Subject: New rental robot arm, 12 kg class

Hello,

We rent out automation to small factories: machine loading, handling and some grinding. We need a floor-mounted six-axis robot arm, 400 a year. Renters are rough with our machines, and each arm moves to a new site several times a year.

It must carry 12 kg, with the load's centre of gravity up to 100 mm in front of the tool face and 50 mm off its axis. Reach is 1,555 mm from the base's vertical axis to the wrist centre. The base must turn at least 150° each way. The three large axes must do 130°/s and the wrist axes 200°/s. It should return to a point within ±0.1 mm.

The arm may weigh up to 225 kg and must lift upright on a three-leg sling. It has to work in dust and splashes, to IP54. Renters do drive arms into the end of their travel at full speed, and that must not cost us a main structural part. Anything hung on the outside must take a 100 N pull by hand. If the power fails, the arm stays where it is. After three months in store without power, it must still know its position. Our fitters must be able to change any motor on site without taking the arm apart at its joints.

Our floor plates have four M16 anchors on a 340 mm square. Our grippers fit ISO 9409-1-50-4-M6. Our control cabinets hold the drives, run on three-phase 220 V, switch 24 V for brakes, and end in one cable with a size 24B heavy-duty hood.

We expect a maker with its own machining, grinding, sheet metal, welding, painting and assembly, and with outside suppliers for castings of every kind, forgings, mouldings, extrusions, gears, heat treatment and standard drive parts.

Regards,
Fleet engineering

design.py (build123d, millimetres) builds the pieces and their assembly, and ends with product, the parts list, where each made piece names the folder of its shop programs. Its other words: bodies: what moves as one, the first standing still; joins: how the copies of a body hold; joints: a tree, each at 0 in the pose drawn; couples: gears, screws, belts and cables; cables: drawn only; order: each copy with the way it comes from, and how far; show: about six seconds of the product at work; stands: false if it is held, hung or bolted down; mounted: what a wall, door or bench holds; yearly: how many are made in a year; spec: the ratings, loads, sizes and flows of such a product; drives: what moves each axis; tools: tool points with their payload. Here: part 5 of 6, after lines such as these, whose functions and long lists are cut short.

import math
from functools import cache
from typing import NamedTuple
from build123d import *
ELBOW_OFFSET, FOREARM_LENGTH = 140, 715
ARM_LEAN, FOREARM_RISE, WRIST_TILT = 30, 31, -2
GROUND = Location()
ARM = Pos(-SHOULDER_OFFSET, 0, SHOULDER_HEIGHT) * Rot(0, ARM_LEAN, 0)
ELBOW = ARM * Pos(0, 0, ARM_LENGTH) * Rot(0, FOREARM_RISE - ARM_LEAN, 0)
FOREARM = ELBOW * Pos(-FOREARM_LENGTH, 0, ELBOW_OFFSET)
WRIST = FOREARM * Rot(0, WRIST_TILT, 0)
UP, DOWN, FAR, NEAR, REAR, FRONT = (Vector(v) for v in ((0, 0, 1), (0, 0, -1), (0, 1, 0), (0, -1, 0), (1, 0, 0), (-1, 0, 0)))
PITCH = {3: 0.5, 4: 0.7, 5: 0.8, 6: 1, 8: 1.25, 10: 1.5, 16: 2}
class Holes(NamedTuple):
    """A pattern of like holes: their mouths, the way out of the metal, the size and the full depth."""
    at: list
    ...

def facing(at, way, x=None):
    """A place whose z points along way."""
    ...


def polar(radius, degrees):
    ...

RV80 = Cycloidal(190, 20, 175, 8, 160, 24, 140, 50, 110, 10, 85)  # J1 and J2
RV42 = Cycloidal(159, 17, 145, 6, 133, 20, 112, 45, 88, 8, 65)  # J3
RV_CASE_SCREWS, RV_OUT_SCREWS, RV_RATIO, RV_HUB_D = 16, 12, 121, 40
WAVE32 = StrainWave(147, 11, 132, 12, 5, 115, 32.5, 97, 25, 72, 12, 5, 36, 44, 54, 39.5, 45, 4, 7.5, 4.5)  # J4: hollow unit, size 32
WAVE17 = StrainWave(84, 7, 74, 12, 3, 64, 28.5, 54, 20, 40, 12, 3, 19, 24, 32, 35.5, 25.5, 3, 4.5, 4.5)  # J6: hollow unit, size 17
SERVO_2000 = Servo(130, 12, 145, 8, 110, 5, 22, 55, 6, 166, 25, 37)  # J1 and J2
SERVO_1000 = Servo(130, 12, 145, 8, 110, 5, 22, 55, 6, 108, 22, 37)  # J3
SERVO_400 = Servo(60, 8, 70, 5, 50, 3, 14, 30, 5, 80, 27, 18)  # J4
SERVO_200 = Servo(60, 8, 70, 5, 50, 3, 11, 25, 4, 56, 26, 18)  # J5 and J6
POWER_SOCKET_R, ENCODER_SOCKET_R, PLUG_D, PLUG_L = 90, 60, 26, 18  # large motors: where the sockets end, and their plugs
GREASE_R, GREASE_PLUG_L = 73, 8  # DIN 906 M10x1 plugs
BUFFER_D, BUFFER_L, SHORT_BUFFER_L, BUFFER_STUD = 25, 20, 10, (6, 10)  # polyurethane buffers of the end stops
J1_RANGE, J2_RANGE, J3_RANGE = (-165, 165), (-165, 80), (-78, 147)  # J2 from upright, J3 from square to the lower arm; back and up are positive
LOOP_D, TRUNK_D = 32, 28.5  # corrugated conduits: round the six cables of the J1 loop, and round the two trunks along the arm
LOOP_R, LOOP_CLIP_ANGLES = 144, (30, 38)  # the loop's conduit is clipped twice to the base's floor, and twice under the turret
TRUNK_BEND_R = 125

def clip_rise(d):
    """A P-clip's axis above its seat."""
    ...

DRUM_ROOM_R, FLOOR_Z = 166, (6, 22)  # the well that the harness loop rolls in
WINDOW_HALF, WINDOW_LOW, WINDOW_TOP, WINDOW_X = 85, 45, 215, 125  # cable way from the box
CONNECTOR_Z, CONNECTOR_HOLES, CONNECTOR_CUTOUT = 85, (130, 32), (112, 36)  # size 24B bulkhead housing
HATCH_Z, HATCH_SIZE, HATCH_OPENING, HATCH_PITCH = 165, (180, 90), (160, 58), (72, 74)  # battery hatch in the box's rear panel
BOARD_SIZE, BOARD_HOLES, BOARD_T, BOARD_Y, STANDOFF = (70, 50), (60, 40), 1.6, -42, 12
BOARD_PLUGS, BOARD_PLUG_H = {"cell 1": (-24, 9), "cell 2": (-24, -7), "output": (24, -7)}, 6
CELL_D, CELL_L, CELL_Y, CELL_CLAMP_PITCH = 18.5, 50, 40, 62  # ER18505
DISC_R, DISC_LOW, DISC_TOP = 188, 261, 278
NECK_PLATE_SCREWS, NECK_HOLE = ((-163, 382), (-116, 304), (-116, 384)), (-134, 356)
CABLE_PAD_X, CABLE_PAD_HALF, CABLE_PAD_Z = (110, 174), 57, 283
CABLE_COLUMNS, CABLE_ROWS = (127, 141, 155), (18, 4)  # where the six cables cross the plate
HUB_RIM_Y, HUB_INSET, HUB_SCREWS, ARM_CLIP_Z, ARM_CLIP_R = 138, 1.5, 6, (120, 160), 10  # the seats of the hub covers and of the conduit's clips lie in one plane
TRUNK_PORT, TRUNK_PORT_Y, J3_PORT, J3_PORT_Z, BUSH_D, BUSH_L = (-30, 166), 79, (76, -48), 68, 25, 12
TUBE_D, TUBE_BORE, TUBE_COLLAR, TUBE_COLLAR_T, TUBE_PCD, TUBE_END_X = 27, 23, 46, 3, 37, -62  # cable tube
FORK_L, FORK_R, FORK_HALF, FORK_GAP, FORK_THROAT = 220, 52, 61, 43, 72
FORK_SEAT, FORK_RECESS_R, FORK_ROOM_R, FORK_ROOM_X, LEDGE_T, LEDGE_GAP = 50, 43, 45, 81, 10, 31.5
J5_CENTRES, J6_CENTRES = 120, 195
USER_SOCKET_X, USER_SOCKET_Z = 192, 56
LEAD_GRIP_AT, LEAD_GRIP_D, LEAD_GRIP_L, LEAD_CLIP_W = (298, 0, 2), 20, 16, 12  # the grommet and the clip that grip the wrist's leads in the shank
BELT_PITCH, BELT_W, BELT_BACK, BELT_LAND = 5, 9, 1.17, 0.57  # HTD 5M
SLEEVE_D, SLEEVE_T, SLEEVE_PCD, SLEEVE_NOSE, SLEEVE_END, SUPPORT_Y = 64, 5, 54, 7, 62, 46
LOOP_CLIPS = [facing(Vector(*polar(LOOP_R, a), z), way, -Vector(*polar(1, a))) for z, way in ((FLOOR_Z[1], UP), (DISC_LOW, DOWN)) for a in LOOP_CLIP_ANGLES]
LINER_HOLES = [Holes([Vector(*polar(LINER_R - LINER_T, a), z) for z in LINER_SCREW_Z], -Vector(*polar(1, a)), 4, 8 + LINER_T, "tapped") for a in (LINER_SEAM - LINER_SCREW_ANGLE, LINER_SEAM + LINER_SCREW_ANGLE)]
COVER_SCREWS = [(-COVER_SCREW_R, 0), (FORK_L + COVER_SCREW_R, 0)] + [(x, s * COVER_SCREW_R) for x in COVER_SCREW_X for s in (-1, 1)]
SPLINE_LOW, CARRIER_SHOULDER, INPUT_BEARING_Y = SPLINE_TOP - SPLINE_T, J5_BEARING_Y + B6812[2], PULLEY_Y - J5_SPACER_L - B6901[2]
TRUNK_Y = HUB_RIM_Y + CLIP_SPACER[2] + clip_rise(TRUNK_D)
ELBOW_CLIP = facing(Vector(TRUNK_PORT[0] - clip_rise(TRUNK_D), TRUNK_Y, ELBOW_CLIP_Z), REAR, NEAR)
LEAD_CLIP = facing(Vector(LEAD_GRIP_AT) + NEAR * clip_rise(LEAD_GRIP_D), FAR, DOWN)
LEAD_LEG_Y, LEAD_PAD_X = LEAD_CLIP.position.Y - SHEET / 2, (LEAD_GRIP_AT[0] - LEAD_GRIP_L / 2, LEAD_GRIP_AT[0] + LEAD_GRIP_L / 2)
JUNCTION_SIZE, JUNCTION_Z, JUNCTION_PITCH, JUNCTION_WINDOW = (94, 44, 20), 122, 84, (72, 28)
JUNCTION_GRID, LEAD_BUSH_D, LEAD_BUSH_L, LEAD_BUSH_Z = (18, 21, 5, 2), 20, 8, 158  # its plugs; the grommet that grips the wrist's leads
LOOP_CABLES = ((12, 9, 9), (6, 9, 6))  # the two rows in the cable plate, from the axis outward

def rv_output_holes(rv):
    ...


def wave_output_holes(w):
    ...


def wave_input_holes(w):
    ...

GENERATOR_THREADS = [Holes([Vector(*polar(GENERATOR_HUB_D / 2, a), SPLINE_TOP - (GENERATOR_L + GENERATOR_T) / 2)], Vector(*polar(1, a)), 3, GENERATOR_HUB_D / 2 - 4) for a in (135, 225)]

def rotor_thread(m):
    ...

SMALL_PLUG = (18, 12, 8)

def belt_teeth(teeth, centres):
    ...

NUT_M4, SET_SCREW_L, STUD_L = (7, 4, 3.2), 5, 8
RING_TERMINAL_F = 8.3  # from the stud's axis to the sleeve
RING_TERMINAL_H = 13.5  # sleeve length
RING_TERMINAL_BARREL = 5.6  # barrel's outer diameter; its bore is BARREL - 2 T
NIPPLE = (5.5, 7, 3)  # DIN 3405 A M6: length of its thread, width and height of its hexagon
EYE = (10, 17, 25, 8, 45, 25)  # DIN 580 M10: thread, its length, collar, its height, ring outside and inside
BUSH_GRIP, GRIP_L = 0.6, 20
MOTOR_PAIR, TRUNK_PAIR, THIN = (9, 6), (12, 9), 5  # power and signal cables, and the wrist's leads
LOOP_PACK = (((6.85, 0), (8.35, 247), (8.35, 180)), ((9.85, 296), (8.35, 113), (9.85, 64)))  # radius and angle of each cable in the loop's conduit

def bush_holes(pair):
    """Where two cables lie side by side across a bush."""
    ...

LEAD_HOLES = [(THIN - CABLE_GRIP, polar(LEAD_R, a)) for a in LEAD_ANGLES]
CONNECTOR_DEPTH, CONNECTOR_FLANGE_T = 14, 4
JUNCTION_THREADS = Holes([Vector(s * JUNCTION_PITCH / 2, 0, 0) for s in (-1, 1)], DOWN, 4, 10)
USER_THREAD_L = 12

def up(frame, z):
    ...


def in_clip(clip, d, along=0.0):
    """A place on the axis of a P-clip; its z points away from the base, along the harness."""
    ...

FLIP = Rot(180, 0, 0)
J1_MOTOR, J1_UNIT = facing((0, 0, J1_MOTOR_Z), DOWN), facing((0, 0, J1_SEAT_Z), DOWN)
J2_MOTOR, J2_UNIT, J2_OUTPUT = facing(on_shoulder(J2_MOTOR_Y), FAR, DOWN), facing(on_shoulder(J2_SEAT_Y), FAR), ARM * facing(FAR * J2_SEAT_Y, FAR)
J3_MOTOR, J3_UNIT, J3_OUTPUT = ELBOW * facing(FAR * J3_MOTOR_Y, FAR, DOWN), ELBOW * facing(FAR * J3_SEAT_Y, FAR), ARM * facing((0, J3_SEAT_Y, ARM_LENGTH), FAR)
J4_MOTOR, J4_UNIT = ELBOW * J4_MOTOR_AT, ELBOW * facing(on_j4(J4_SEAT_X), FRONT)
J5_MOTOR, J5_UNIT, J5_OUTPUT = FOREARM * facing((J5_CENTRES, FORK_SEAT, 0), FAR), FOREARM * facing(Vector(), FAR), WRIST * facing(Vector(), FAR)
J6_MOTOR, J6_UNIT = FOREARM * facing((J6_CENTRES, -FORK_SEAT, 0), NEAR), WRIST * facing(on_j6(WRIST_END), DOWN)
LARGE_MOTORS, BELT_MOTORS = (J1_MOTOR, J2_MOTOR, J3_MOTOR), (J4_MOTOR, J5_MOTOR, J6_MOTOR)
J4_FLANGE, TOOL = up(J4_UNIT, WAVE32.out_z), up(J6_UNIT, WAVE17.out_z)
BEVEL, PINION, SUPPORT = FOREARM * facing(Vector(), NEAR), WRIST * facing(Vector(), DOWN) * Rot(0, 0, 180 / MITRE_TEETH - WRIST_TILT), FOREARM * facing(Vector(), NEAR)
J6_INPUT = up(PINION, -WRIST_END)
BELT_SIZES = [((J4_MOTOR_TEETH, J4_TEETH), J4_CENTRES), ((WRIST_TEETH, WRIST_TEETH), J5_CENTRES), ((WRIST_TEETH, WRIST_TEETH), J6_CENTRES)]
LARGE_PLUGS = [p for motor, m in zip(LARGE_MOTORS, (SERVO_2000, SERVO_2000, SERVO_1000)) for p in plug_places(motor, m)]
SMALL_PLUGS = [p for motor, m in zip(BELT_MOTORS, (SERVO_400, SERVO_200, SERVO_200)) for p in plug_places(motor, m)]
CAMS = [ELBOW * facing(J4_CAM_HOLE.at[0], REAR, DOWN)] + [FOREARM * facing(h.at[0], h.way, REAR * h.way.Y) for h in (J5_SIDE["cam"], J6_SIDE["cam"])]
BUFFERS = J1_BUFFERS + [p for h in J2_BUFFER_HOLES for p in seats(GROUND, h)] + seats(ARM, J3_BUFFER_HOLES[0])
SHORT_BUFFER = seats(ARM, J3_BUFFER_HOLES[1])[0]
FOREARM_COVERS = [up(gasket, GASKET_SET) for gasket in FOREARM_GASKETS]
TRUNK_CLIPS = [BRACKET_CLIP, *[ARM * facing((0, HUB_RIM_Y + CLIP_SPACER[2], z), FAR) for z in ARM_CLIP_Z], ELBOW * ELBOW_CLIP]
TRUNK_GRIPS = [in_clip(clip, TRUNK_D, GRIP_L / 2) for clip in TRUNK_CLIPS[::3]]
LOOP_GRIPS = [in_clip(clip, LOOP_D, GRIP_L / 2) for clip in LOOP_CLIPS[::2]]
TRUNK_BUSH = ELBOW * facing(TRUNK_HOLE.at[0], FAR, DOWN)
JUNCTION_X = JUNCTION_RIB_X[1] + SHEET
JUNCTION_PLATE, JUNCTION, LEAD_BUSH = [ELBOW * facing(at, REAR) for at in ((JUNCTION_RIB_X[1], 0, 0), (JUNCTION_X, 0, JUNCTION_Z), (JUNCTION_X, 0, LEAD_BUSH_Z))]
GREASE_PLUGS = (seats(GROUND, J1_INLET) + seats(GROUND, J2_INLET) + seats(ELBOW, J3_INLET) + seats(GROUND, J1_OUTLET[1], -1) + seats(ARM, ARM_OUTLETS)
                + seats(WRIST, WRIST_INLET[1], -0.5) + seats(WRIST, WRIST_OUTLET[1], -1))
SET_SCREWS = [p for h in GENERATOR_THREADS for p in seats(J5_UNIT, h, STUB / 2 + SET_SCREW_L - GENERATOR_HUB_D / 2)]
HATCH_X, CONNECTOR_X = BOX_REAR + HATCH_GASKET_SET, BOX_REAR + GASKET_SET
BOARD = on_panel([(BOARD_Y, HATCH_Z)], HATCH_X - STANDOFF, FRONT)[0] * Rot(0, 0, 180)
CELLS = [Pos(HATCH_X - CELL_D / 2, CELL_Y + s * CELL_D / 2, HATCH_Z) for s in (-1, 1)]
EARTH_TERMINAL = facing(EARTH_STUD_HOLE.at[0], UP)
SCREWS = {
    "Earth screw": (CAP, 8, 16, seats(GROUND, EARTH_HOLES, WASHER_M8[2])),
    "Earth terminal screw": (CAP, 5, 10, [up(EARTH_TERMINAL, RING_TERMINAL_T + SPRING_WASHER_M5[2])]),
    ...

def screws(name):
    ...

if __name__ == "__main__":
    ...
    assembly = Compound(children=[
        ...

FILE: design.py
        *screws("Cam screw"),  # Cam screw
        *screws("Elbow cover screw"),  # Elbow cover screw
        *screws("J4 output screw"),  # J4 output screw
        *screws("Cable tube screw"),  # Cable tube screw
        *screws("Forearm screw"),  # Forearm screw
        *screws("J5 carrier screw"),  # J5 carrier screw
        *screws("J5 spline screw"),  # J5 spline screw
        *screws("Support cap screw"),  # Support cap screw
        *screws("J5 output screw"),  # J5 output screw
        *screws("J5 hub screw"),  # J5 hub screw
        *screws("Sleeve screw"),  # Sleeve screw
        *screws("J6 case screw"),  # J6 case screw
        *screws("Pinion screw"),  # Pinion screw
        *screws("Tool flange screw"),  # Tool flange screw
        *screws("Forearm cover screw"),  # Forearm cover screw
    ])


# ================================================================ cables
BODY_FRAMES = {"base": GROUND, "turret": GROUND, "lower arm": ARM, "elbow": ELBOW, "forearm": FOREARM}


def placed(body, point):
    return (BODY_FRAMES[body] * Pos(*point)).position


def pointing(frame, way):
    return (frame * Pos(way)).position - frame.position


def waypoint(body, at, way):
    return [body, [round(v, 2) for v in at], [round(v, 3) for v in way.normalized()]]


def bends(d, *legs, radius=None):
    """The points of a cable that runs straight between corners and rounds each; a leg is a body and corners in its frame."""
    corners = [(body, placed(body, p)) for body, *points in legs for p in points]
    ways = [(b - a).normalized() for (_, a), (_, b) in zip(corners, corners[1:])]
    points = [waypoint(*corners[0], ways[0])]
    for (body, at), before, after in zip(corners[1:], ways, ways[1:]):
        turn = before.get_angle(after)
        reach = max((radius or 3.2 * d) * math.tan(math.radians(turn) / 2), 2.5)
        points += [waypoint(body, at - before * reach, before), waypoint(body, at + after * reach, after)] if turn > 1 else [waypoint(body, at, after)]
    return points + [waypoint(*corners[-1], ways[-1])]


def cable(d, points, finish="black rubber"):
    return {"d": d, "finish": finish, "through": points}


def threaded(path, offset=(0, 0)):
    """The points of a cable that lies off the axis of a conduit; the path is a list of bodies and places."""
    return [waypoint(body, (place * Pos(*offset)).position, pointing(place, UP)) for body, place in path]


LOOP_TURN = 130  # where the loop leaves the floor, with J1 at zero
CONTACT_X, PLATE_EXIT_Z = CONNECTOR_X - CONNECTOR_DEPTH, CABLE_PAD_Z + 1


def loop_path():
    """The J1 conduit lies on the base's floor, rolls up the drum's wall in a half circle and runs back under the turret."""
    low, high = FLOOR_Z[1] + clip_rise(LOOP_D), DISC_LOW - clip_rise(LOOP_D)
    radius = (high - low) / 2

    def place(angle, turn=0):
        back, rise = polar(1, turn)
        angle += math.degrees(radius * rise / LOOP_R)
        return facing(Vector(*polar(LOOP_R, angle), low + radius * (1 - back)), Vector(*polar(back, angle + 90), rise), -Vector(*polar(1, angle)))

    run = [LOOP_CLIP_ANGLES[1], 70, 100]
    return ([("base", LOOP_GRIPS[0])] + [("base", place(a)) for a in run] + [("base" if turn < 100 else "turret", place(LOOP_TURN, turn)) for turn in range(0, 181, 45)]
            + [("turret", place(a, 180)) for a in run[::-1]] + [("turret", up(LOOP_GRIPS[1], -GRIP_L))])


def j1_loop(layer, lane):
    """From the main connector through the conduit and its two grips."""
    start = waypoint("base", Vector(CONTACT_X, 10 - 12 * (2 - lane) - 36 * layer, CONNECTOR_Z - 6), FRONT)
    return [start] + threaded([("base", up(LOOP_GRIPS[0], -GRIP_L)), *loop_path(), ("turret", LOOP_GRIPS[1])], polar(*LOOP_PACK[layer][lane]))


def from_plate(layer, lane, *corners):
    return "turret", (CABLE_COLUMNS[lane], CABLE_ROWS[layer], PLATE_EXIT_Z), *corners


def lead(layer, lane, *legs):
    d = LOOP_CABLES[layer][lane]
    return cable(d, j1_loop(layer, lane) + bends(d, from_plate(layer, lane, *legs[0]), *legs[1:]))


def plug_tip(plug, body):
    return tuple((BODY_FRAMES[body].inverse() * up(plug, PLUG_L)).position)


# Each free span has one clip near its joint and the other far from it, and bows out where the joint draws it straight: 530 long over J2, 605 over J3.
J2_BOW, J3_BOW = (-163, 347), (118, 435)  # on the turret and on the lower arm


def trunk_path():
    """From the turret's bracket over the J2 hub, up the lower arm and over the J3 hub to the elbow's bracket."""
    start, end, (low, high) = TRUNK_GRIPS[0], in_clip(ELBOW_CLIP, TRUNK_D, -GRIP_L / 2).position, ARM_CLIP_Z
    points = bends(TRUNK_D, ("turret", tuple(start.position), tuple(up(start, 30).position), (J2_BOW[0], TRUNK_Y + 5, J2_BOW[1])),
                   ("lower arm", *[(0, TRUNK_Y, z) for z in (0, low, high, high + 55)], (J3_BOW[0], TRUNK_Y, J3_BOW[1])), ("elbow", tuple(end + DOWN * 72), tuple(end)), radius=TRUNK_BEND_R)
    return [(body, facing(Vector(*at), Vector(*way), FAR.cross(Vector(*way)))) for body, at, way in points[:-1]] + [("elbow", up(TRUNK_GRIPS[1], -GRIP_L))]


def trunk(lane):
    """Round the rear eye bolt, through the conduit, and through the elbow's port to the back of the junction."""
    d, side = TRUNK_PAIR[lane], bush_holes(TRUNK_PAIR)[lane]
    grip, turn = [(TRUNK_GRIPS[0] * Pos(side, 0, -GRIP_L - back)).position for back in (0, 42)]
    outside = lead(0, lane, [(CABLE_COLUMNS[lane], CABLE_ROWS[0], turn.Z + 3), (turn.X, 90, turn.Z), tuple(turn), tuple(grip)])
    port = [("elbow", TRUNK_BUSH * Pos(side, 0, depth) * FLIP) for depth in (40, 0, -BUSH_L)]
    end = [("elbow", JUNCTION * Pos(32 * lane - 14, 0, 0))]
    return cable(d, outside["through"] + threaded([*trunk_path(), ("elbow", TRUNK_GRIPS[1])], (side, 0)) + threaded(port + end))


def junction_plug(column, row):
    pitch_y, pitch_z, columns, _ = JUNCTION_GRID
    return JUNCTION_X + JUNCTION_SIZE[2], (column - (columns - 1) / 2) * pitch_y, JUNCTION_Z + (row - 0.5) * pitch_z


def j2_lead(k):
    """Round the cup, through the neck and up into the J2 motor's plug."""
    (layer, lane), z = ((0, 2), (1, 0))[k], NECK_HOLE[1] + bush_holes(MOTOR_PAIR)[k]
    x, y, tip = plug_tip(LARGE_PLUGS[2 + k], "turret")
    return lead(layer, lane, [(CABLE_COLUMNS[lane], CABLE_ROWS[layer], z), (100, 85, z), (35, 122, z), (-60, 122, z), (NECK_HOLE[0], 85, z), (NECK_HOLE[0], y + 70, z), (x, y, z), (x, y, tip)])


def j1_lead(k):
    x, y, z = plug_tip(LARGE_PLUGS[k], "turret")
    return lead(1, 1 + k, [(CABLE_COLUMNS[1 + k], CABLE_ROWS[1], z), (x, y, z)])


def j3_lead(k):
    """From the junction down through the bush to the side of the J3 motor's plug."""
    (x, y), (_, plug_y, plug_z) = J3_PORT, plug_tip(LARGE_PLUGS[4 + k], "elbow")
    y, plug_z = y - bush_holes(MOTOR_PAIR)[k], plug_z + PLUG_L / 2
    start = junction_plug(0, 1 - k)
    return cable(MOTOR_PAIR[k], bends(MOTOR_PAIR[k], ("elbow", start, (x, y, start[2]), (x, y, 20 + 14 * k), (x, plug_y, plug_z + 50), (x, plug_y, plug_z), (PLUG_D / 2, plug_y, plug_z))))


LEAD_LOOP_X, ROOM_Z = 72, 37.5


def wrist_lead(k, plug, *corners):
    """From the junction in a loop to its grommet, and through the J4 cable tube to the grip in the forearm's shank; between the two it twists with J4."""
    (_, (y, z)), start, turn = LEAD_HOLES[k], junction_plug(*plug), LEAD_LOOP_X + 6 * k
    return cable(THIN, bends(THIN, ("elbow", start, (turn, *start[1:]), (turn, y, LEAD_BUSH_Z + z), (5, y, LEAD_BUSH_Z + z), (TUBE_END_X + 20, y, ELBOW_OFFSET + z)),
                             ("forearm", *[(x, y, LEAD_GRIP_AT[2] + z) for x in (LEAD_PAD_X[1] + 10, FORK_L + 62)], *corners)))


def wrist_plug(k):
    return tuple((FOREARM.inverse() * up(SMALL_PLUGS[k], SMALL_PLUG[2] / 2)).position)


def j5_lead(k, plug, motor_plug, side):
    """Over the far end of the J6 motor and down between the two motors: long enough to plug the J5 motor outside the fork."""
    (x, y, _), over, gap = wrist_plug(motor_plug), FORK_SEAT + 9, J6_CENTRES - SERVO_200.frame / 2 - 4
    return wrist_lead(k, plug, (FORK_L + 20, 14, side * 20), (FORK_L + 20, over, side * 24), (gap, over, side * 24), (gap, y, side * 27), (x + 2, y, side * SMALL_PLUG[0] / 2))


def j6_lead(k, plug, motor_plug, bow):
    """With a bow, so that its plug can be drawn."""
    x, y, _ = wrist_plug(motor_plug)
    return wrist_lead(k, plug, bow, (x + 25, y - math.copysign(12, y), 0), (x + SMALL_PLUG[2] / 2, y, 0))


J4_PLUGS = [(ELBOW.inverse() * up(p, SMALL_PLUG[2])).position for p in SMALL_PLUGS[:2]]
BOARD_FACE_X, SERVICE_LOOP_X = HATCH_X - STANDOFF - BOARD_T, WINDOW_X + 30  # the loop lets the hatch be drawn out
EARTH_END = (EARTH_TERMINAL * Pos(RING_TERMINAL_F + RING_TERMINAL_H, 0, RING_TERMINAL_BARREL / 2)).position


def board_lead(name, *corners):
    at = (BOARD * Pos(*BOARD_PLUGS[name], BOARD_T + BOARD_PLUG_H)).position
    return cable(2.5, bends(2.5, ("base", tuple(at), (at.X - 12, at.Y, at.Z), *corners)), "red plastic")


# The drives, brake outputs and stop relay are in the cabinet; its one cable plugs into the main connector.
# Rails: motor phases, 3 x 220 V from the six drives, 30 A peak for J1 and J2, 15 A for J3, 8 A for J4 and 5 A for J5 and J6;
#   24 V, 4 A for the brakes, dropped together with the drives by the two-channel stop relay; 5 V, 1 A for the encoders;
#   3.6 V, 1 mA from the two cells through the battery board, which keeps the encoders' counts; its lead is joined to the
#   encoders' cores at the back of the main connector's inserts, so that it feeds them with the hood off.
# Protective earth: 4 mm2 to a screw of its own in the base; turret, elbow and forearm are earthed by the earth cores of their motors.
#   The lower arm carries only a conduit of sheathed cables, and the wrist holds none.
# The leads are pulled through seals and bores with their crimped contacts bare, and the plugs are clipped on afterwards.
# J1 and J2: each a 9 mm cable (4 x 1.5 mm2 and a brake pair) and a 6 mm encoder cable, straight from the main connector.
# J3 to J6: a 12 mm power trunk and a 9 mm signal trunk to the junction in the elbow; from there 9 and 6 mm to J3, and a
#   power-and-brake lead and an encoder lead each to J4, J5 and J6. The user socket has eight cores of the signal trunk.
CABLES = [
    j1_lead(0), j1_lead(1), j2_lead(0), j2_lead(1), trunk(0), trunk(1), j3_lead(0), j3_lead(1),
    cable(6, bends(6, ("elbow", junction_plug(3, 1), (68, *junction_plug(3, 1)[1:]), (68, 22, J4_PLUGS[0].Z + 4), (30, 22, J4_PLUGS[0].Z + 4), (J4_PLUGS[0].X + 6, 4, J4_PLUGS[0].Z + 4)))),
    cable(THIN, bends(THIN, ("elbow", junction_plug(1, 1), (J4_PLUGS[1].X, *junction_plug(1, 1)[1:]), (J4_PLUGS[1].X, -30, J4_PLUGS[1].Z + 4), (J4_PLUGS[1].X, -SMALL_PLUG[0] / 2, J4_PLUGS[1].Z + 4)))),
    j5_lead(0, (4, 1), 2, 1), j5_lead(4, (4, 0), 3, -1), j6_lead(2, (1, 0), 4, (FORK_L + 48, -8, 6)), j6_lead(3, (2, 0), 5, (FORK_L + 42, 2, -8)),
    wrist_lead(1, (3, 0), (FORK_L + 42, 0, 14), (FORK_L + 12, 0, ROOM_Z), (USER_SOCKET_X + 14, 0, ROOM_Z), (USER_SOCKET_X, 0, USER_SOCKET_Z - USER_THREAD_L)),
    cable(LOOP_D, threaded(loop_path()), "black plastic"), cable(TRUNK_D, threaded(trunk_path()), "black plastic"),  # the two conduits
    *[board_lead(f"cell {k + 1}", (BOARD_FACE_X - 18 - 6 * k, 0, HATCH_Z + 45 - 5 * k), tuple(up(cell, 45 - 5 * k).position), tuple(up(cell, CELL_L / 2).position)) for k, cell in enumerate(CELLS)],
    board_lead("output", (SERVICE_LOOP_X, -76, HATCH_Z - 7), (SERVICE_LOOP_X, -76, CONNECTOR_Z + 6), (CONTACT_X - 25, -49, CONNECTOR_Z + 6), (CONTACT_X, -49, CONNECTOR_Z + 6)),
    cable(4, bends(4, ("base", (CONTACT_X, EARTH_END.Y + 2, CONNECTOR_Z - 6), (EARTH_END.X + 30, EARTH_END.Y, CONNECTOR_Z - 6), tuple(EARTH_END + REAR * 30), tuple(EARTH_END))), "green plastic"),
]


# ================================================================ the product
def each(name, first=1, last=None):
    """The names of a run of copies; of a screw, up to its last one."""
    return [f"{name}-{k}" for k in range(first, (last or len(SCREWS[name][3])) + 1)]


def nth(name, k, size):
    """The names of the k-th set of so many copies."""
    return each(name, k * size + 1, (k + 1) * size)


def put(names, way, travel, frame=GROUND):
    return {"put": names if isinstance(names, list) else [names], "from": [round(v, 4) for v in pointing(frame, way)], "travel": travel}


def steer(names, frame, *moves):
    return {"put": names if isinstance(names, list) else [names], "path": [[round(v, 3) for v in pointing(frame, move)] for move in moves]}


def group(name, first, *steps):
    return {"group": name, "steps": [{"put": first if isinstance(first, list) else [first]}, *steps]}


def motor(kind, k=1):
    return [f"{kind} motor {part}-{k}" for part in ("stator", "rotor", "brake", "encoder")]


def bearing(kind, k=1):
    return [f"{kind} bearing {ring} ring-{k}" for ring in ("inner", "outer")]


def large_drive_steps(k, frame, size, copy, case_screws):
    """The seal carrier and the reducer go in from the output side, the motor from the other."""
    name = f"J{k + 1}"
    return [
        group(f"{name} carrier", f"Seal carrier-{k + 1}", put(f"Input seal-{k + 1}", DOWN, 15, frame), put(f"Carrier O-ring-{k + 1}", DOWN, 15, frame)),
        put(f"@{name} carrier", UP, 120, frame), put(nth("Carrier screw", k, 4), UP, 120, frame),
        group(f"{name} reducer", [f"{size} reducer {part}-{copy}" for part in ("case", "output")], put(f"{size} case O-ring-{copy}", DOWN, 80, frame)),
        put(f"@{name} reducer", UP, 130, frame), put(case_screws, UP, 80, frame)]


def large_motor_steps(k, frame, size, copy):
    """The reducer's input gear is bolted to the motor's shaft and goes in with it."""
    return [put(f"Motor O-ring-{k + 1}", DOWN, 330, frame), put(f"Grease plug-{k + 1}", UP, (330, 120, 15)[k], GREASE_PLUGS[k]),
            group(f"J{k + 1} motor", motor(size, copy), put(f"{size} reducer input-{copy}", UP, 55, frame), put(f"Input gear screw-{k + 1}", UP, 55, frame)),
            put(f"@J{k + 1} motor", DOWN, 400, frame), put(nth("Large motor screw", k, 4), DOWN, 330, frame), put(nth("Large motor plug", k, 2), REAR, 20, frame)]


def pulley_steps(frame, pulley, washer, screw):
    return [put(pulley, UP, 25, frame), put(washer, UP, 10, frame), put(screw, UP, 15, frame)]


def belt_motor_group(k, size, copy, *more):
    frame = BELT_MOTORS[k]
    return group(f"J{k + 4} motor", motor(size, copy), put(f"Motor plate-{k + 1}", UP, 35, frame), put(nth("Small motor screw", k, 4), DOWN, 130, frame), put(nth("Small motor plug", k, 2), REAR, 12, frame), *more)


def cam_steps(k, travel):
    return [put(f"Tension cam-{k + 1}", UP, travel, CAMS[k]), put(f"Cam screw-{k + 1}", UP, travel + 10, CAMS[k])]


def buffer_step(k):
    return put(f"Buffer-{k + 1}", UP, 12, BUFFERS[k])


def clip_steps(copy, screw, clip, travel, grip=None):
    """A P-clip and its screw; at the end of a conduit the clip is first closed round the grip."""
    first = [group(copy.lower(), copy, put(grip, NEAR, GRIP_L, clip)), put(f"@{copy.lower()}", UP, travel, clip)] if grip else [put(copy, UP, travel, clip)]
    return [*first, put(screw, UP, travel + 15, clip)]


def loop_clip_steps(k, travel, grip=None):
    return clip_steps(f"Loop clip-{k + 1}", f"Clip screw-{k + 2}", LOOP_CLIPS[k], travel, grip)


def wrist_belt_steps(k):
    """A wrist motor goes in through its side of the fork; the belt goes over both pulleys before their washers."""
    frame, ends = BELT_MOTORS[k], (2 * k - 1, 2 * k)
    return [belt_motor_group(k, "Wrist", k), put(f"@J{k + 4} motor", UP, 130, frame), put(nth("Motor plate screw", k, 4), UP, 25, frame), *cam_steps(k, 25),
            put([f"Wrist motor pulley-{k}", f"Wrist pulley-{k}"], UP, 25, frame), put(f"J{k + 4} belt-1", UP, 25, frame), put([f"Wrist pulley washer-{n}" for n in ends], UP, 10, frame), put([f"End screw-{n + 1}" for n in ends], UP, 15, frame)]


def hub_steps(k):
    name = f"J{k + 2} hub"
    return [put(f"Grease plug-{k + 5}", FAR, 40), put(f"{name} gasket-1", FAR, 10), put(f"{name} cover-1", FAR, 10), put(nth("Hub cover screw", k, HUB_SCREWS), FAR, 15)]


ORDER = [
    {"put": ["Base-1"]}, buffer_step(0), buffer_step(1), put(each("Earth washer", 1, 2), UP, 40), put(each("Earth screw"), UP, 40), put("Rim seal-1", UP, 10), put(each("Blanking plug", 3, 6), UP, 250),
    put("Loop track-1", UP, 250), put(each("Liner screw", 5), UP, 250), put("Loop liner-1", UP, 250), *[put(nth("Liner screw", k, 2), holes.way, 20) for k, holes in enumerate(LINER_HOLES)],
    put(["Earth terminal-1", "Earth terminal sleeve-1"], UP, 110), put("Earth terminal washer-1", UP, 110), put("Earth terminal screw-1", UP, 115), put("Grease plug-4", REAR, 150),
    *loop_clip_steps(0, 250, "Loop grip-1"), *loop_clip_steps(1, 250), put("Large output O-ring-1", UP, 110),
    group("turret", "Turret-1", *large_drive_steps(0, J1_MOTOR, "Large", 1, nth("Large case screw", 0, RV_CASE_SCREWS)), *large_drive_steps(1, J2_MOTOR, "Large", 2, nth("Large case screw", 1, RV_CASE_SCREWS)),
          *loop_clip_steps(2, 70, "Loop grip-2"), *loop_clip_steps(3, 70)),
    put("@turret", UP, 130), put(nth("Large output screw", 0, RV_OUT_SCREWS), DOWN, 180),

    *large_motor_steps(0, J1_MOTOR, "Large", 1), put("Neck plate-1", NEAR, 100), put(each("Neck plate screw"), NEAR, 100), put("Motor cable bush-1", NEAR, 100), *large_motor_steps(1, J2_MOTOR, "Large", 2),
    buffer_step(2), buffer_step(3), put("Zero block-1", UP, 20), put(each("Zero block screw"), UP, 25), put(each("Eye bolt collar", 1, 3), UP, 10), put(each("Eye bolt", 1, 3), UP, 25), put(each("Blanking plug", 1, 2), UP, 15),
    put("Cable seal-1", UP, 30), put("Cable plate-1", UP, 30), put(each("Cable plate screw"), UP, 30),
    group("lower arm", "Lower arm-1", buffer_step(4), put("Short buffer-1", UP, 12, SHORT_BUFFER), put(["Large output O-ring-2", "J3 output O-ring-1"], NEAR, 40)),
    put("@lower arm", FAR, 40), put(nth("Large output screw", 1, RV_OUT_SCREWS), FAR, 65),
    group("elbow", "Elbow housing-1", *large_drive_steps(2, J3_MOTOR, "J3", 1, each("J3 case screw")), *large_motor_steps(2, J3_MOTOR, "J3", 1),
          put("Test port plug-1", NEAR, 15, ELBOW), put("Trunk bush-1", FAR, 20, ELBOW), put("Motor cable bush-2", DOWN, 20, ELBOW),
          put("J4 O-ring-1", FRONT, 50, ELBOW), put([f"J4 reducer {part}-1" for part in ("housing", "output", "input")], FRONT, 80, ELBOW), put(each("J4 case screw"), FRONT, 55, ELBOW),
          put("Hollow pulley-1", REAR, 200, ELBOW), put(each("Hollow pulley screw"), REAR, 200, ELBOW),
          belt_motor_group(0, "J4", 1, *pulley_steps(J4_MOTOR, "J4 motor pulley-1", "J4 pulley washer-1", "End screw-1")), steer("@J4 motor", ELBOW, DOWN * 12, REAR * 185),
          {"put": ["J4 belt-1"], "in_place": "threaded"},  # the endless belt is slipped over both pulleys while the motor hangs low
          put(nth("Motor plate screw", 0, 4), REAR, 170, ELBOW), *cam_steps(0, 165)),
    put("@elbow", NEAR, 40), put(each("J3 output screw"), FAR, 60), *hub_steps(0), *hub_steps(1),
    put("Forearm flange-1", FRONT, 30, ELBOW), put(each("J4 output screw"), FRONT, 55, ELBOW), put("Zero pin-1", NEAR, 15, ELBOW), put("Cable tube-1", FRONT, 130, ELBOW), put(each("Cable tube screw"), FRONT, 25, ELBOW),
    put(each("Forearm dowel", 1, 2), FRONT, 25, ELBOW),
    group("forearm", "Forearm-1", put("User socket-1", UP, 20, FOREARM)),
    put("@forearm", FRONT, 25, ELBOW), *[steer(nth("Forearm screw", k, 3), ELBOW, FRONT * 25, Vector(0, *polar(60, 45 + 90 * k))) for k in range(4)],
    group("lead bracket", "Lead bracket-1", put("Lead clip nut-1", NEAR, 10, FOREARM), *clip_steps("Lead clip-1", "Lead clip screw-1", FOREARM * LEAD_CLIP, 20, "Lead grip-1")),
    steer("@lead bracket", FOREARM, FRONT * 70, NEAR * 90), put(each("Lead bracket screw"), NEAR, 25, FOREARM),
    group("J5 hub", "J5 output hub-1", put(each("J5 output pin", 1, 2), UP, 25, J5_UNIT), put(bearing("Wrist"), UP, 20, J5_UNIT), put("J5 output seal-1", UP, 10, J5_UNIT), put("J5 hub O-ring-1", DOWN, 15, J5_UNIT)),
    group("wrist", "Wrist housing-1", put("@J5 hub", UP, 30, J5_UNIT), put(each("J5 hub screw"), UP, 40, J5_UNIT), put("J6 O-ring-1", DOWN, 15, WRIST), put("Grease plug-7", REAR, 15, WRIST), put("Grease plug-8", FRONT, 15, WRIST)),
    put("@wrist", FRONT, 120, FOREARM), put("J5 bearing carrier-1", UP, 40, J5_UNIT), put(each("J5 carrier screw"), UP, 20, J5_UNIT), put("J5 spline O-ring-1", UP, 25, J5_UNIT),
    put(["J5 reducer output-1", "J5 reducer spline-1"], UP, 45, J5_UNIT), put("J5 clamp ring-1", UP, 45, J5_UNIT), put(each("J5 output screw"), UP, 50, J5_UNIT),
    group("J5 cover", "J5 input cover-1", put(bearing("J5 input"), UP, 15, J5_UNIT), put("J5 circlip-1", UP, 10, J5_UNIT), put("J5 input seal-1", DOWN, 10, J5_UNIT), put("J5 spline O-ring-2", DOWN, 10, J5_UNIT),
          put("J5 grease nipple-1", UP, 15, J5_UNIT)),
    group("J5 shaft", "J5 input shaft-1", put("Key-4", REAR, 10, J5_UNIT), put("J5 reducer input-1", DOWN, 35, J5_UNIT), *[put(f"Set screw-{k + 1}", UP, 25, p) for k, p in enumerate(SET_SCREWS)],
          put(bearing("J5 pilot"), DOWN, 10, J5_UNIT), put("@J5 cover", UP, 30, J5_UNIT), put("J5 spacer-1", UP, 20, J5_UNIT), put("Key-5", REAR, 10, J5_UNIT)),
    put("@J5 shaft", UP, 45, J5_UNIT), put(each("J5 spline screw"), UP, 25, J5_UNIT),
    group("J6 reducer", [f"J6 reducer {part}-1" for part in ("housing", "output", "input")], put("Pinion shaft-1", DOWN, 10, PINION), put(each("Pinion screw"), DOWN, 40, PINION), put("Shaft spacer-3", DOWN, 30, PINION),
          put("Key-3", REAR, 10, PINION), put("Mitre gear-2", DOWN, 25, PINION), put("End washer-2", DOWN, 10, PINION), put("End screw-7", DOWN, 15, PINION)),
    put("@J6 reducer", UP, 80, J6_UNIT), put(each("J6 case screw"), UP, 35, J6_UNIT),
    group("bevel shaft", "Bevel shaft-1", put(bearing("Bevel", 2), UP, 30, BEVEL), put("Bevel seal-1", DOWN, 45, BEVEL), put(bearing("Bevel", 1), DOWN, 35, BEVEL), put("Shaft spacer-1", DOWN, 25, BEVEL), put("Shaft spacer-2", UP, 25, BEVEL),
          put(each("Key", 1, 2), REAR, 15, BEVEL), put("Bevel sleeve-1", UP, 60, BEVEL), put("Bevel circlip-1", DOWN, 30, BEVEL), put("Sleeve O-ring-1", DOWN, 20, BEVEL),
          put("Mitre gear-1", DOWN, 25, BEVEL), put("End washer-1", DOWN, 10, BEVEL), put("End screw-6", DOWN, 15, BEVEL)),
    put("@bevel shaft", UP, 60, BEVEL), put(each("Sleeve screw"), UP, 45, BEVEL), put(bearing("Support"), UP, 35, BEVEL),
    group("support cap", "Support cap-1", put("Support shim-1", DOWN, 15, SUPPORT)), put("@support cap", UP, 35, SUPPORT), put(each("Support cap screw"), UP, 20, SUPPORT),
    group("tool flange", "Tool flange-1", put("Tool flange pin-1", DOWN, 10, TOOL)), put("@tool flange", UP, 15, TOOL), put(each("Tool flange screw"), UP, 25, TOOL),
    *wrist_belt_steps(1), *wrist_belt_steps(2),
    *[step for k, cover in enumerate(FOREARM_COVERS) for step in (put(f"Forearm gasket-{k + 1}", UP, 25, cover), put(f"Forearm cover-{k + 1}", UP, 30, cover), put(nth("Forearm cover screw", k, len(COVER_SCREWS)), UP, 35, cover))],
    put("Harness bracket-1", FAR, 60), put(each("Bracket screw", 1, 2), UP, 20), put("Elbow bracket-1", FAR, 20), put(each("Bracket screw", 3), FAR, 100),
    put(each("Clip spacer", 1, 3), FAR, 15),
    *[step for k, (screw, grip) in enumerate(zip([*each("Long clip screw"), "Clip screw-1"], ("Trunk grip-1", None, None, "Trunk grip-2"))) for step in clip_steps(f"Harness clip-{k + 1}", screw, TRUNK_CLIPS[k], 20, grip)],
    group("junction", "Junction plate-1", put("Junction-1", REAR, 10, ELBOW), put(each("Junction screw"), FRONT, 15, ELBOW), put("Lead bush-1", REAR, 15, ELBOW)),
    put("@junction", REAR, 90, ELBOW), put(each("Junction plate screw"), REAR, 90, ELBOW),
    put("Elbow gasket-1", REAR, 10, ELBOW), put("Elbow cover-1", REAR, 15, ELBOW), put(each("Elbow cover screw"), REAR, 30, ELBOW),
    group("box", "Connector box-1", put(each("Clinch nut", 1, 10), FRONT, 90), put("Connector gasket-1", REAR, 10), put("Main connector-1", REAR, 20), put(each("Connector screw"), REAR, 45), put("Box gasket-1", FRONT, 90)),
    put("@box", REAR, 90), put(each("Box screw", 1, 3), NEAR, 15), put(each("Box screw", 4), FAR, 15),
    group("cell clamp", "Cell clamp-1", put("Cell pad-1", REAR, 25)),
    group("hatch", "Battery hatch-1", put(each("Board stud", 1, 4) + each("Cell clamp stud", 1, 2), REAR, 12), put("Hatch gasket-1", FRONT, 12), put(each("Standoff", 1, 4), FRONT, 12), put("Battery board-1", FRONT, 12),
          put(each("Board screw"), FRONT, 12), put("Cell-1", FRONT, 25), put("Cell-2", FRONT, 25), put("@cell clamp", FRONT, 25), put(each("Cell clamp nut", 1, 2), FRONT, 25)),
    put("@hatch", REAR, 30), put(each("Hatch screw"), REAR, 12),
]


def fixed_motor_parts(size, copy=1):
    return [name for name in motor(size, copy) if "rotor" not in name]


def large_drive_parts(k, size, copy):
    return [*fixed_motor_parts(size, copy), f"{size} reducer case-{copy}", f"{size} case O-ring-{copy}", *[f"{name}-{k + 1}" for name in ("Seal carrier", "Input seal", "Carrier O-ring", "Motor O-ring", "Grease plug")],
            *nth("Carrier screw", k, 4), *nth("Large motor screw", k, 4), *nth("Large motor plug", k, 2)]


def belt_drive_parts(k, size, copy):
    return [*fixed_motor_parts(size, copy), f"J{k + 4} belt-1", *[f"{name}-{k + 1}" for name in ("Motor plate", "Tension cam", "Cam screw")],
            *nth("Small motor screw", k, 4), *nth("Motor plate screw", k, 4), *nth("Small motor plug", k, 2)]


def wrist_pulley_parts(pulley, n):
    return [pulley, f"Wrist pulley washer-{n}", f"End screw-{n + 1}"]


def all_of(*names):
    return [copy for name in names for copy in each(name)]


BODIES = {
    "base": ["Base-1"],
    "turret": ["Turret-1", "Cable seal-1", "Cable plate-1", "Neck plate-1", "Harness bracket-1", "Zero block-1", "Harness clip-1", "Trunk grip-1", "Clip spacer-1", "Long clip screw-1", "Motor cable bush-1", "Loop grip-2",
               *each("Loop clip", 3, 4), *each("Clip screw", 4),
               *each("Eye bolt", 1, 3), *each("Eye bolt collar", 1, 3), *each("Blanking plug", 1, 2), *each("Buffer", 3, 4), *each("Bracket screw", 1, 2),
               *large_drive_parts(0, "Large", 1), *large_drive_parts(1, "Large", 2), *all_of("Large case screw", "Zero block screw", "Cable plate screw", "Neck plate screw")],
    "lower arm": ["Lower arm-1", *[f"J{k} hub {part}-1" for k in (2, 3) for part in ("cover", "gasket")], "Large reducer output-2", "J3 reducer output-1", "Large output O-ring-2", "J3 output O-ring-1", "Buffer-5", "Short buffer-1",
                  *each("Grease plug", 5, 6), *each("Harness clip", 2, 3), *each("Clip spacer", 2, 3), *each("Long clip screw", 2), *nth("Large output screw", 1, RV_OUT_SCREWS), *all_of("J3 output screw", "Hub cover screw")],
    "elbow": ["Elbow housing-1", "Elbow cover-1", "Elbow gasket-1", "Test port plug-1", "Junction-1", "Junction plate-1", "Lead bush-1", "J4 reducer housing-1", "J4 O-ring-1", "Trunk bush-1", "Motor cable bush-2",
              "Elbow bracket-1", "Harness clip-4", "Trunk grip-2", "Clip screw-1", *each("Bracket screw", 3), *large_drive_parts(2, "J3", 1), *belt_drive_parts(0, "J4", 1),
              *all_of("J3 case screw", "J4 case screw", "Junction screw", "Junction plate screw", "Elbow cover screw")],
    "forearm": ["Forearm-1", "Forearm flange-1", "Cable tube-1", "Lead grip-1", "J4 reducer output-1", "J5 reducer spline-1", "J5 bearing carrier-1", "J5 input cover-1", "Wrist bearing inner ring-1", "J5 input bearing outer ring-1",
                "Lead bracket-1", "Lead clip-1", "Lead clip nut-1", "J5 circlip-1", "J5 input seal-1", "J5 grease nipple-1", *each("J5 spline O-ring", 1, 2), "Support shim-1",
                "Support cap-1", "Support bearing outer ring-1", "User socket-1", "Zero pin-1", *each("Forearm dowel", 1, 2), *each("Forearm cover", 1, 2), *each("Forearm gasket", 1, 2), *belt_drive_parts(1, "Wrist", 1), *belt_drive_parts(2, "Wrist", 2),
                *all_of("J4 output screw", "Cable tube screw", "Forearm screw", "J5 carrier screw", "J5 spline screw", "Support cap screw", "Forearm cover screw", "Lead clip screw", "Lead bracket screw")],
    "wrist": ["Wrist housing-1", "Bevel sleeve-1", "Bevel seal-1", "Sleeve O-ring-1", "J6 O-ring-1", "J5 reducer output-1", "J6 reducer housing-1", "Wrist bearing outer ring-1", "J5 pilot bearing outer ring-1", "Support bearing inner ring-1",
              "J5 output hub-1", "J5 clamp ring-1", "J5 output seal-1", "J5 hub O-ring-1", *each("J5 output pin", 1, 2),
              "Bevel circlip-1", *each("Grease plug", 7, 8), *each("Bevel bearing outer ring", 1, 2), *all_of("J5 output screw", "J5 hub screw", "Sleeve screw", "J6 case screw")],
    "tool flange": ["Tool flange-1", "Tool flange pin-1", "J6 reducer output-1", *each("Tool flange screw")],
    "J1 rotor": ["Large motor rotor-1", "Large reducer input-1", "Input gear screw-1"],
    "J2 rotor": ["Large motor rotor-2", "Large reducer input-2", "Input gear screw-2"],
    "J3 rotor": ["J3 motor rotor-1", "J3 reducer input-1", "Input gear screw-3"],
    "J4 input": ["J4 reducer input-1", "Hollow pulley-1", *each("Hollow pulley screw")],
    "J4 rotor": ["J4 motor rotor-1", "J4 motor pulley-1", "J4 pulley washer-1", "End screw-1"],
    "J5 input": ["J5 reducer input-1", "J5 input shaft-1", "J5 spacer-1", "J5 input bearing inner ring-1", "J5 pilot bearing inner ring-1", *each("Key", 4, 5), *each("Set screw", 1, 2), *wrist_pulley_parts("Wrist pulley-1", 2)],
    "J5 rotor": ["Wrist motor rotor-1", *wrist_pulley_parts("Wrist motor pulley-1", 1)],
    "J6 pinion": ["Pinion shaft-1", "J6 reducer input-1", "Mitre gear-2", "Shaft spacer-3", "End washer-2", "End screw-7", "Key-3", *each("Pinion screw")],
    "J6 bevel shaft": ["Bevel shaft-1", "Mitre gear-1", "End washer-1", "End screw-6", *each("Shaft spacer", 1, 2), *each("Key", 1, 2), *each("Bevel bearing inner ring", 1, 2), *wrist_pulley_parts("Wrist pulley-2", 4)],
    "J6 rotor": ["Wrist motor rotor-2", *wrist_pulley_parts("Wrist motor pulley-2", 3)],
}


def hinge(name, on, moves, frame, way=UP, travel=None):
    joint = {"name": name, "type": "hinge", "on": on, "moves": moves, "at": list(frame.position), "axis": list(pointing(frame, way))}
    return joint | {"range": travel} if travel else joint


J3_SQUARE = FOREARM_RISE - ARM_LEAN
J5_STRAIGHT = 90 - WRIST_TILT
JOINTS = [
    hinge("J1", "base", "turret", J1_UNIT, DOWN, list(J1_RANGE)),
    hinge("J2", "turret", "lower arm", J2_UNIT, UP, [end - ARM_LEAN for end in J2_RANGE]),
    hinge("J3", "lower arm", "elbow", J3_UNIT, UP, [end - J3_SQUARE for end in J3_RANGE]),
    hinge("J4", "elbow", "forearm", J4_UNIT, UP, [-180, 180]),
    hinge("J5", "forearm", "wrist", WRIST, FAR, [J5_STRAIGHT - 110, J5_STRAIGHT + 110]),
    hinge("J6", "wrist", "tool flange", J6_UNIT, UP, [-360, 360]),
    *[hinge(name, on, name, frame) for name, on, frame in (
        ("J1 rotor", "turret", J1_MOTOR), ("J2 rotor", "turret", J2_MOTOR), ("J3 rotor", "elbow", J3_MOTOR), ("J4 input", "elbow", J4_UNIT), ("J4 rotor", "elbow", J4_MOTOR), ("J5 input", "forearm", up(J5_UNIT, INPUT_BEARING_Y)),
        ("J5 rotor", "forearm", J5_MOTOR), ("J6 pinion", "wrist", J6_INPUT), ("J6 bevel shaft", "wrist", up(BEVEL, SUPPORT_Y)), ("J6 rotor", "forearm", J6_MOTOR))],
]


def reducer(follows, drive, ratio, size, copy=1):
    return {"follows": follows, "drive": drive, "ratio": ratio, "between": [f"{size} reducer input-{copy}", f"{size} reducer output-{copy}"], "unit": True}


def drive(joint, size, copy, rated, peak, speed):
    return {"joint": joint, "by": motor(size, copy)[:2], "rated": rated, "peak": peak, "speed": speed, "brake": True}


def made(name, material, finish):
    return {name: {"folder": name.lower().replace(" ", "_"), "material": material, "finish": finish}}


def tapped(holes):
    return [{"male": False, "d": holes.d, "pitch": holes.pitch or PITCH[holes.d], "from": list(p), "to": list(p - holes.way * holes.depth)} for p in holes.at]


def male(d, pitch, length):
    return [{"male": True, "d": d, "pitch": pitch, "from": [0, 0, 0], "to": [0, 0, -length]}]


def bought(name, finish, material, grams, threads=None):
    return {"bought": name, "finish": finish, "material": material, "grams": grams} | ({"threads": threads} if threads else {})


def unit(prefix, name, finish, grams, **threads):
    """The parts of one bought unit, with the grams of each."""
    return {f"{prefix} {part}": bought(name, "steel" if part == "rotor" else finish, "steel", g, threads.get(part)) for part, g in grams.items()}


def servo(prefix, name, m, grams):
    return unit(f"{prefix} motor", f"AC servo motor {name}, 220 V, with 24 V spring brake and 17-bit absolute encoder", "black paint", dict(zip(("stator", "rotor", "brake", "encoder"), grams)), rotor=tapped(rotor_thread(m)))


def belt(teeth, centres):
    count = belt_teeth(teeth, centres)
    return bought(f"timing belt round-tooth 5 mm, {BELT_W} wide, endless, {count * BELT_PITCH} long, {count} teeth", "black rubber", "rubber", round(count / 5)) | {"flexible": True}


PLATED = ("Earth screw", "Box screw", "Zero block screw", "Hub cover screw", "Connector screw", "Hatch screw", "Board screw", "Earth terminal screw", "Bracket screw", "Clip screw", "Long clip screw", "J6 case screw")
HIGH_TENSILE = ("J5 output screw", "J5 hub screw", "J5 spline screw", "Junction plate screw")
WHITE, BLUE, BLACK = "#e9e9e7 paint", "#0d3a96 paint", "black paint"
IRON, CAST_ALUMINIUM, ALUMINIUM, STEEL, MILD_STEEL, SHEET_STEEL, ACETAL = "ductile iron", "aluminium A356", "aluminium 6061-T6", "steel C45", "mild steel S235", "steel DC01", "acetal (POM)"
PIECES = {
    **made("Base", IRON, WHITE), **made("Turret", IRON, WHITE), **made("Lower arm", IRON, WHITE),
    **made("Elbow housing", CAST_ALUMINIUM, WHITE), **made("Elbow cover", CAST_ALUMINIUM, WHITE), **made("Forearm", CAST_ALUMINIUM, WHITE), **made("Forearm cover", CAST_ALUMINIUM, BLUE),
    **made("Wrist housing", ALUMINIUM, WHITE), **made("Forearm flange", ALUMINIUM, WHITE), **made("Tool flange", "alloy steel 42CrMo4", "blackened steel"),
    **{k: v for name in ("Cable tube", "Loop liner", "Loop track") for k, v in made(name, ACETAL, "white plastic").items()},
    **{k: v for name in ("Seal carrier", "J5 input cover", "Motor plate", "Wrist pulley", "Wrist motor pulley", "J4 motor pulley", "Hollow pulley") for k, v in made(name, ALUMINIUM, "aluminium").items()},
    **{k: v for name in ("Bevel sleeve", "Bevel shaft", "Pinion shaft", "J5 input shaft", "J5 clamp ring", "Support shim", "Shaft spacer", "J5 spacer") for k, v in made(name, STEEL, "steel").items()},
    **{k: v for name in ("Tension cam", "J5 bearing carrier", "J5 output hub", "Support cap") for k, v in made(name, STEEL, "blackened steel").items()}, **made("Cable seal", "rubber NBR", "black rubber"),
    **{k: v for name in ("Connector box", "J2 hub cover", "J3 hub cover", "Battery hatch") for k, v in made(name, SHEET_STEEL, WHITE).items()}, **made("Cable plate", SHEET_STEEL, BLACK), **made("Neck plate", SHEET_STEEL, BLACK),
    **{k: v for name in ("Junction plate", "Lead bracket", "Cell clamp", "Wrist pulley washer", "J4 pulley washer", "End washer") for k, v in made(name, SHEET_STEEL, "zinc steel").items()},
    **made("Battery board", "FR4", "green plastic"), **made("Zero block", STEEL, WHITE), **made("Harness bracket", MILD_STEEL, WHITE), **made("Elbow bracket", MILD_STEEL, WHITE),
    **made("Eye bolt collar", MILD_STEEL, "zinc steel"), **made("Clip spacer", ALUMINIUM, "aluminium"),
    **{k: v for name in ("Elbow gasket", "Forearm gasket", "J2 hub gasket", "J3 hub gasket") for k, v in made(name, "rubber NBR", "light grey rubber").items()}, **made("Hatch gasket", "silicone", "light grey rubber"),
    **{k: v for name in ("Box gasket", "Cell pad") for k, v in made(name, "foam", "black rubber").items()},  # closed-cell, self-adhesive
    **unit("Large reducer", "cycloidal reducer size 80, 121:1, 784 N m, with main bearings", "steel", {"case": 3900, "output": 5400, "input": 500}, output=tapped(rv_output_holes(RV80))),
    **unit("J3 reducer", "cycloidal reducer size 42, 121:1, 412 N m, with main bearings", "steel", {"case": 2700, "output": 3600, "input": 600}, output=tapped(rv_output_holes(RV42))),
    **unit("J4 reducer", "strain wave reducer size 32, hollow shaft, 50:1, with sealed crossed roller bearing for 580 N m; output ordered with a pilot", "steel", {"housing": 3360, "output": 600, "input": 400},
           output=tapped(wave_output_holes(WAVE32)), input=tapped(wave_input_holes(WAVE32))),
    **unit("J5 reducer", "strain wave reducer size 20, cup component set, 80:1, 34 N m, keyed bore 11 with two set screws", "steel", {"spline": 100, "output": 35, "input": 115}, input=[t for h in GENERATOR_THREADS for t in tapped(h)]),
    **unit("J6 reducer", "strain wave reducer size 17, hollow shaft, 50:1, 16 N m, with sealed crossed roller bearing; output ordered with a pilot and a dowel hole", "steel", {"housing": 760, "output": 120, "input": 110},
           output=tapped(wave_output_holes(WAVE17)), input=tapped(wave_input_holes(WAVE17))),
    **servo("Large", "2 kW, 6.4 N m, 3000 rpm, 130 flange", SERVO_2000, (5900, 2200, 1100, 300)), **servo("J3", "1 kW, 3.2 N m, 3000 rpm, 130 flange", SERVO_1000, (3800, 1400, 1000, 300)),
    **servo("J4", "400 W, 1.27 N m, 3000 rpm rated and 5000 at most, 60 flange", SERVO_400, (900, 330, 400, 70)), **servo("Wrist", "200 W, 0.64 N m, 3000 rpm, 60 flange", SERVO_200, (600, 220, 400, 70)),
    "Large motor plug": bought("keyed round servo plug, size 18, 250 V 30 A", BLACK, "aluminium", 40), "Small motor plug": bought("keyed flat servo plug, 250 V 8 A", "black plastic", "PA6", 6),
    **{f"J{k + 4} belt": belt(*size) for k, size in enumerate(BELT_SIZES)},
    "Mitre gear": bought("mitre gear module 1.5, 20 teeth, bore 11 with keyway, hardened and lapped", "steel", "hardened steel", 55),
    "Key": bought("round-ended key DIN 6885, 4 x 4 x 10", "steel", "steel", 1),
    **{f"{kind} bearing {ring} ring": {"bought": f"BEARING {number}"} for kind, number in (("Bevel", 6901), ("J5 input", 6901), ("J5 pilot", 695)) for ring in ("inner", "outer")},
    **unit("Support bearing", "sealed ball bearing 6808, 40 x 52 x 7", "steel", {"inner ring": 18, "outer ring": 15}),
    **unit("Wrist bearing", "sealed ball bearing 6812, 60 x 78 x 10, clearance C3", "steel", {"inner ring": 56, "outer ring": 48}),
    **dict.fromkeys(("Bevel circlip", "J5 circlip"), bought("bore circlip DIN 472 24 x 1.2, groove 25.2 x 1.3", "blackened steel", "spring steel", 1.4) | {"flexible": True}),
    "Input seal": bought("rotary shaft seal 40 x 62 x 7, type A, nbr", "black rubber", "rubber NBR", 27), "Bevel seal": bought("rotary shaft seal 15 x 24 x 7, type A, nbr", "black rubber", "rubber NBR", 4),
    "J5 input seal": bought("rotary shaft seal 15 x 21 x 3, single lip, nbr", "black rubber", "rubber NBR", 1), "J5 output seal": bought("rotary shaft seal 70 x 78 x 5, single lip, nbr", "black rubber", "rubber NBR", 7),
    "Rim seal": bought("axial lip ring 336 x 348 x 3.6, nbr", "black rubber", "rubber NBR", 12),
    "Carrier O-ring": {"bought": "ORING 104x3"}, "Large case O-ring": {"bought": "ORING 154x3"}, "J3 case O-ring": {"bought": "ORING 127x3"},
    "Motor O-ring": {"bought": "ORING 115x3"}, "Large output O-ring": {"bought": "ORING 85x3"}, "J3 output O-ring": {"bought": "ORING 65x3"},
    "J4 O-ring": {"bought": "ORING 115x1.5"}, "J6 O-ring": {"bought": "ORING 64x1.5"}, "Sleeve O-ring": {"bought": "ORING 41x1.5"},
    "J5 hub O-ring": {"bought": "ORING 83x1.5"}, "J5 spline O-ring": {"bought": "ORING 54x1"}, "J5 output pin": {"bought": "ISO2338 3x8"},
    "J5 grease nipple": bought("funnel grease nipple DIN3405 A M6x1, taper thread, steel", "zinc steel", "steel", 2, male(6, 1, NIPPLE[0])),
    **{name: bought(f"polyurethane buffer {BUFFER_D} x {length}, 90 Shore A, with stud M6 x 10", "light grey rubber", "TPU", grams, male(6, 1, BUFFER_STUD[1])) for name, length, grams in (("Buffer", BUFFER_L, 18), ("Short buffer", SHORT_BUFFER_L, 12))},
    **dict.fromkeys(("Grease plug", "Test port plug"), bought("taper screw plug DIN906 M10x1, steel, hexagon socket 5", "zinc steel", "steel", 4, male(10, 1, GREASE_PLUG_L))),
    "Eye bolt": bought("eye bolt DIN580 M10, 230 kg, steel C15E, zinc-plated", "zinc steel", "steel", 93, male(10, 1.5, EYE[1])),
    "Blanking plug": bought("rubber blanking plug for a 9 mm hole", "black rubber", "rubber", 1),
    "Zero pin": {"bought": "ISO2338 8x12"}, "Forearm dowel": {"bought": "ISO2338 6x16"}, "Tool flange pin": {"bought": "ISO2338 3x8"}, "Set screw": {"bought": f"ISO4026 M3x{SET_SCREW_L}"},
    "Main connector": bought("heavy-duty bulkhead connector size 24B with power and signal inserts, 400 V 40 A", "grey paint", "aluminium", 420),
    "Connector gasket": bought("flange gasket for a size 24B bulkhead housing, nbr", "black rubber", "rubber NBR", 3),
    "Earth terminal": bought("crimp ring terminal M5, yellow, 4-6 mm2", "tin", "copper, tinned", 1.41), "Earth terminal sleeve": bought("crimp ring terminal M5, yellow, 4-6 mm2", "yellow plastic", "pvc", 0.19),
    "Earth terminal washer": bought("spring lock washer DIN 127 M5, zinc-plated", "zinc steel", "spring steel", 0.4),
    "Clinch nut": {"bought": "CLINCH M4"}, "Lead clip nut": {"bought": "CLINCH M5"}, "Board stud": {"bought": f"STUD M3x{STUD_L}"}, "Cell clamp stud": {"bought": f"STUD M4x{STUD_L}"},
    "Cell": bought("lithium primary cell ER18505 3.6 V 4 Ah with lead and plug", "purple plastic", "steel", 30),
    "Standoff": bought("brass board spacer M3 x 12, tapped through", "brass", "brass", 2, tapped(Holes([Vector(0, 0, STANDOFF)], UP, 3, STANDOFF))),
    "Junction": bought("modular connector frame with ten keyed plug pairs, 250 V 16 A", "black plastic", "PA6", 120, tapped(JUNCTION_THREADS)),
    "User socket": bought("round panel socket M16x1.5, 8 poles, 60 V 2 A, with cap", "black plastic", "brass", 25, male(16, 1.5, USER_THREAD_L)),
    "Harness clip": bought("rubber-lined retaining clamp DIN 3016-1, 28 x 15, hole 6.4", "black rubber", "steel", 18), "Loop clip": bought("rubber-lined retaining clamp DIN 3016-1, 32 x 15, hole 6.4", "black rubber", "steel", 20),
    "Lead clip": bought("rubber-lined retaining clamp DIN 3016-1, 20 x 12, hole 5.3", "black rubber", "steel", 10),
    "Trunk grip": bought("split end piece for corrugated conduit NW 23, with rubber insert for two cables, 12 and 9", "black rubber", "rubber", 12),
    "Loop grip": bought("split end piece for corrugated conduit M32, with rubber insert for six cables", "black rubber", "rubber", 11),
    "Lead bush": bought("split cable grommet 20 for five cables of 5", "black rubber", "rubber", 3), "Lead grip": bought("split rubber insert 20 for five cables of 5", "black rubber", "rubber", 5),
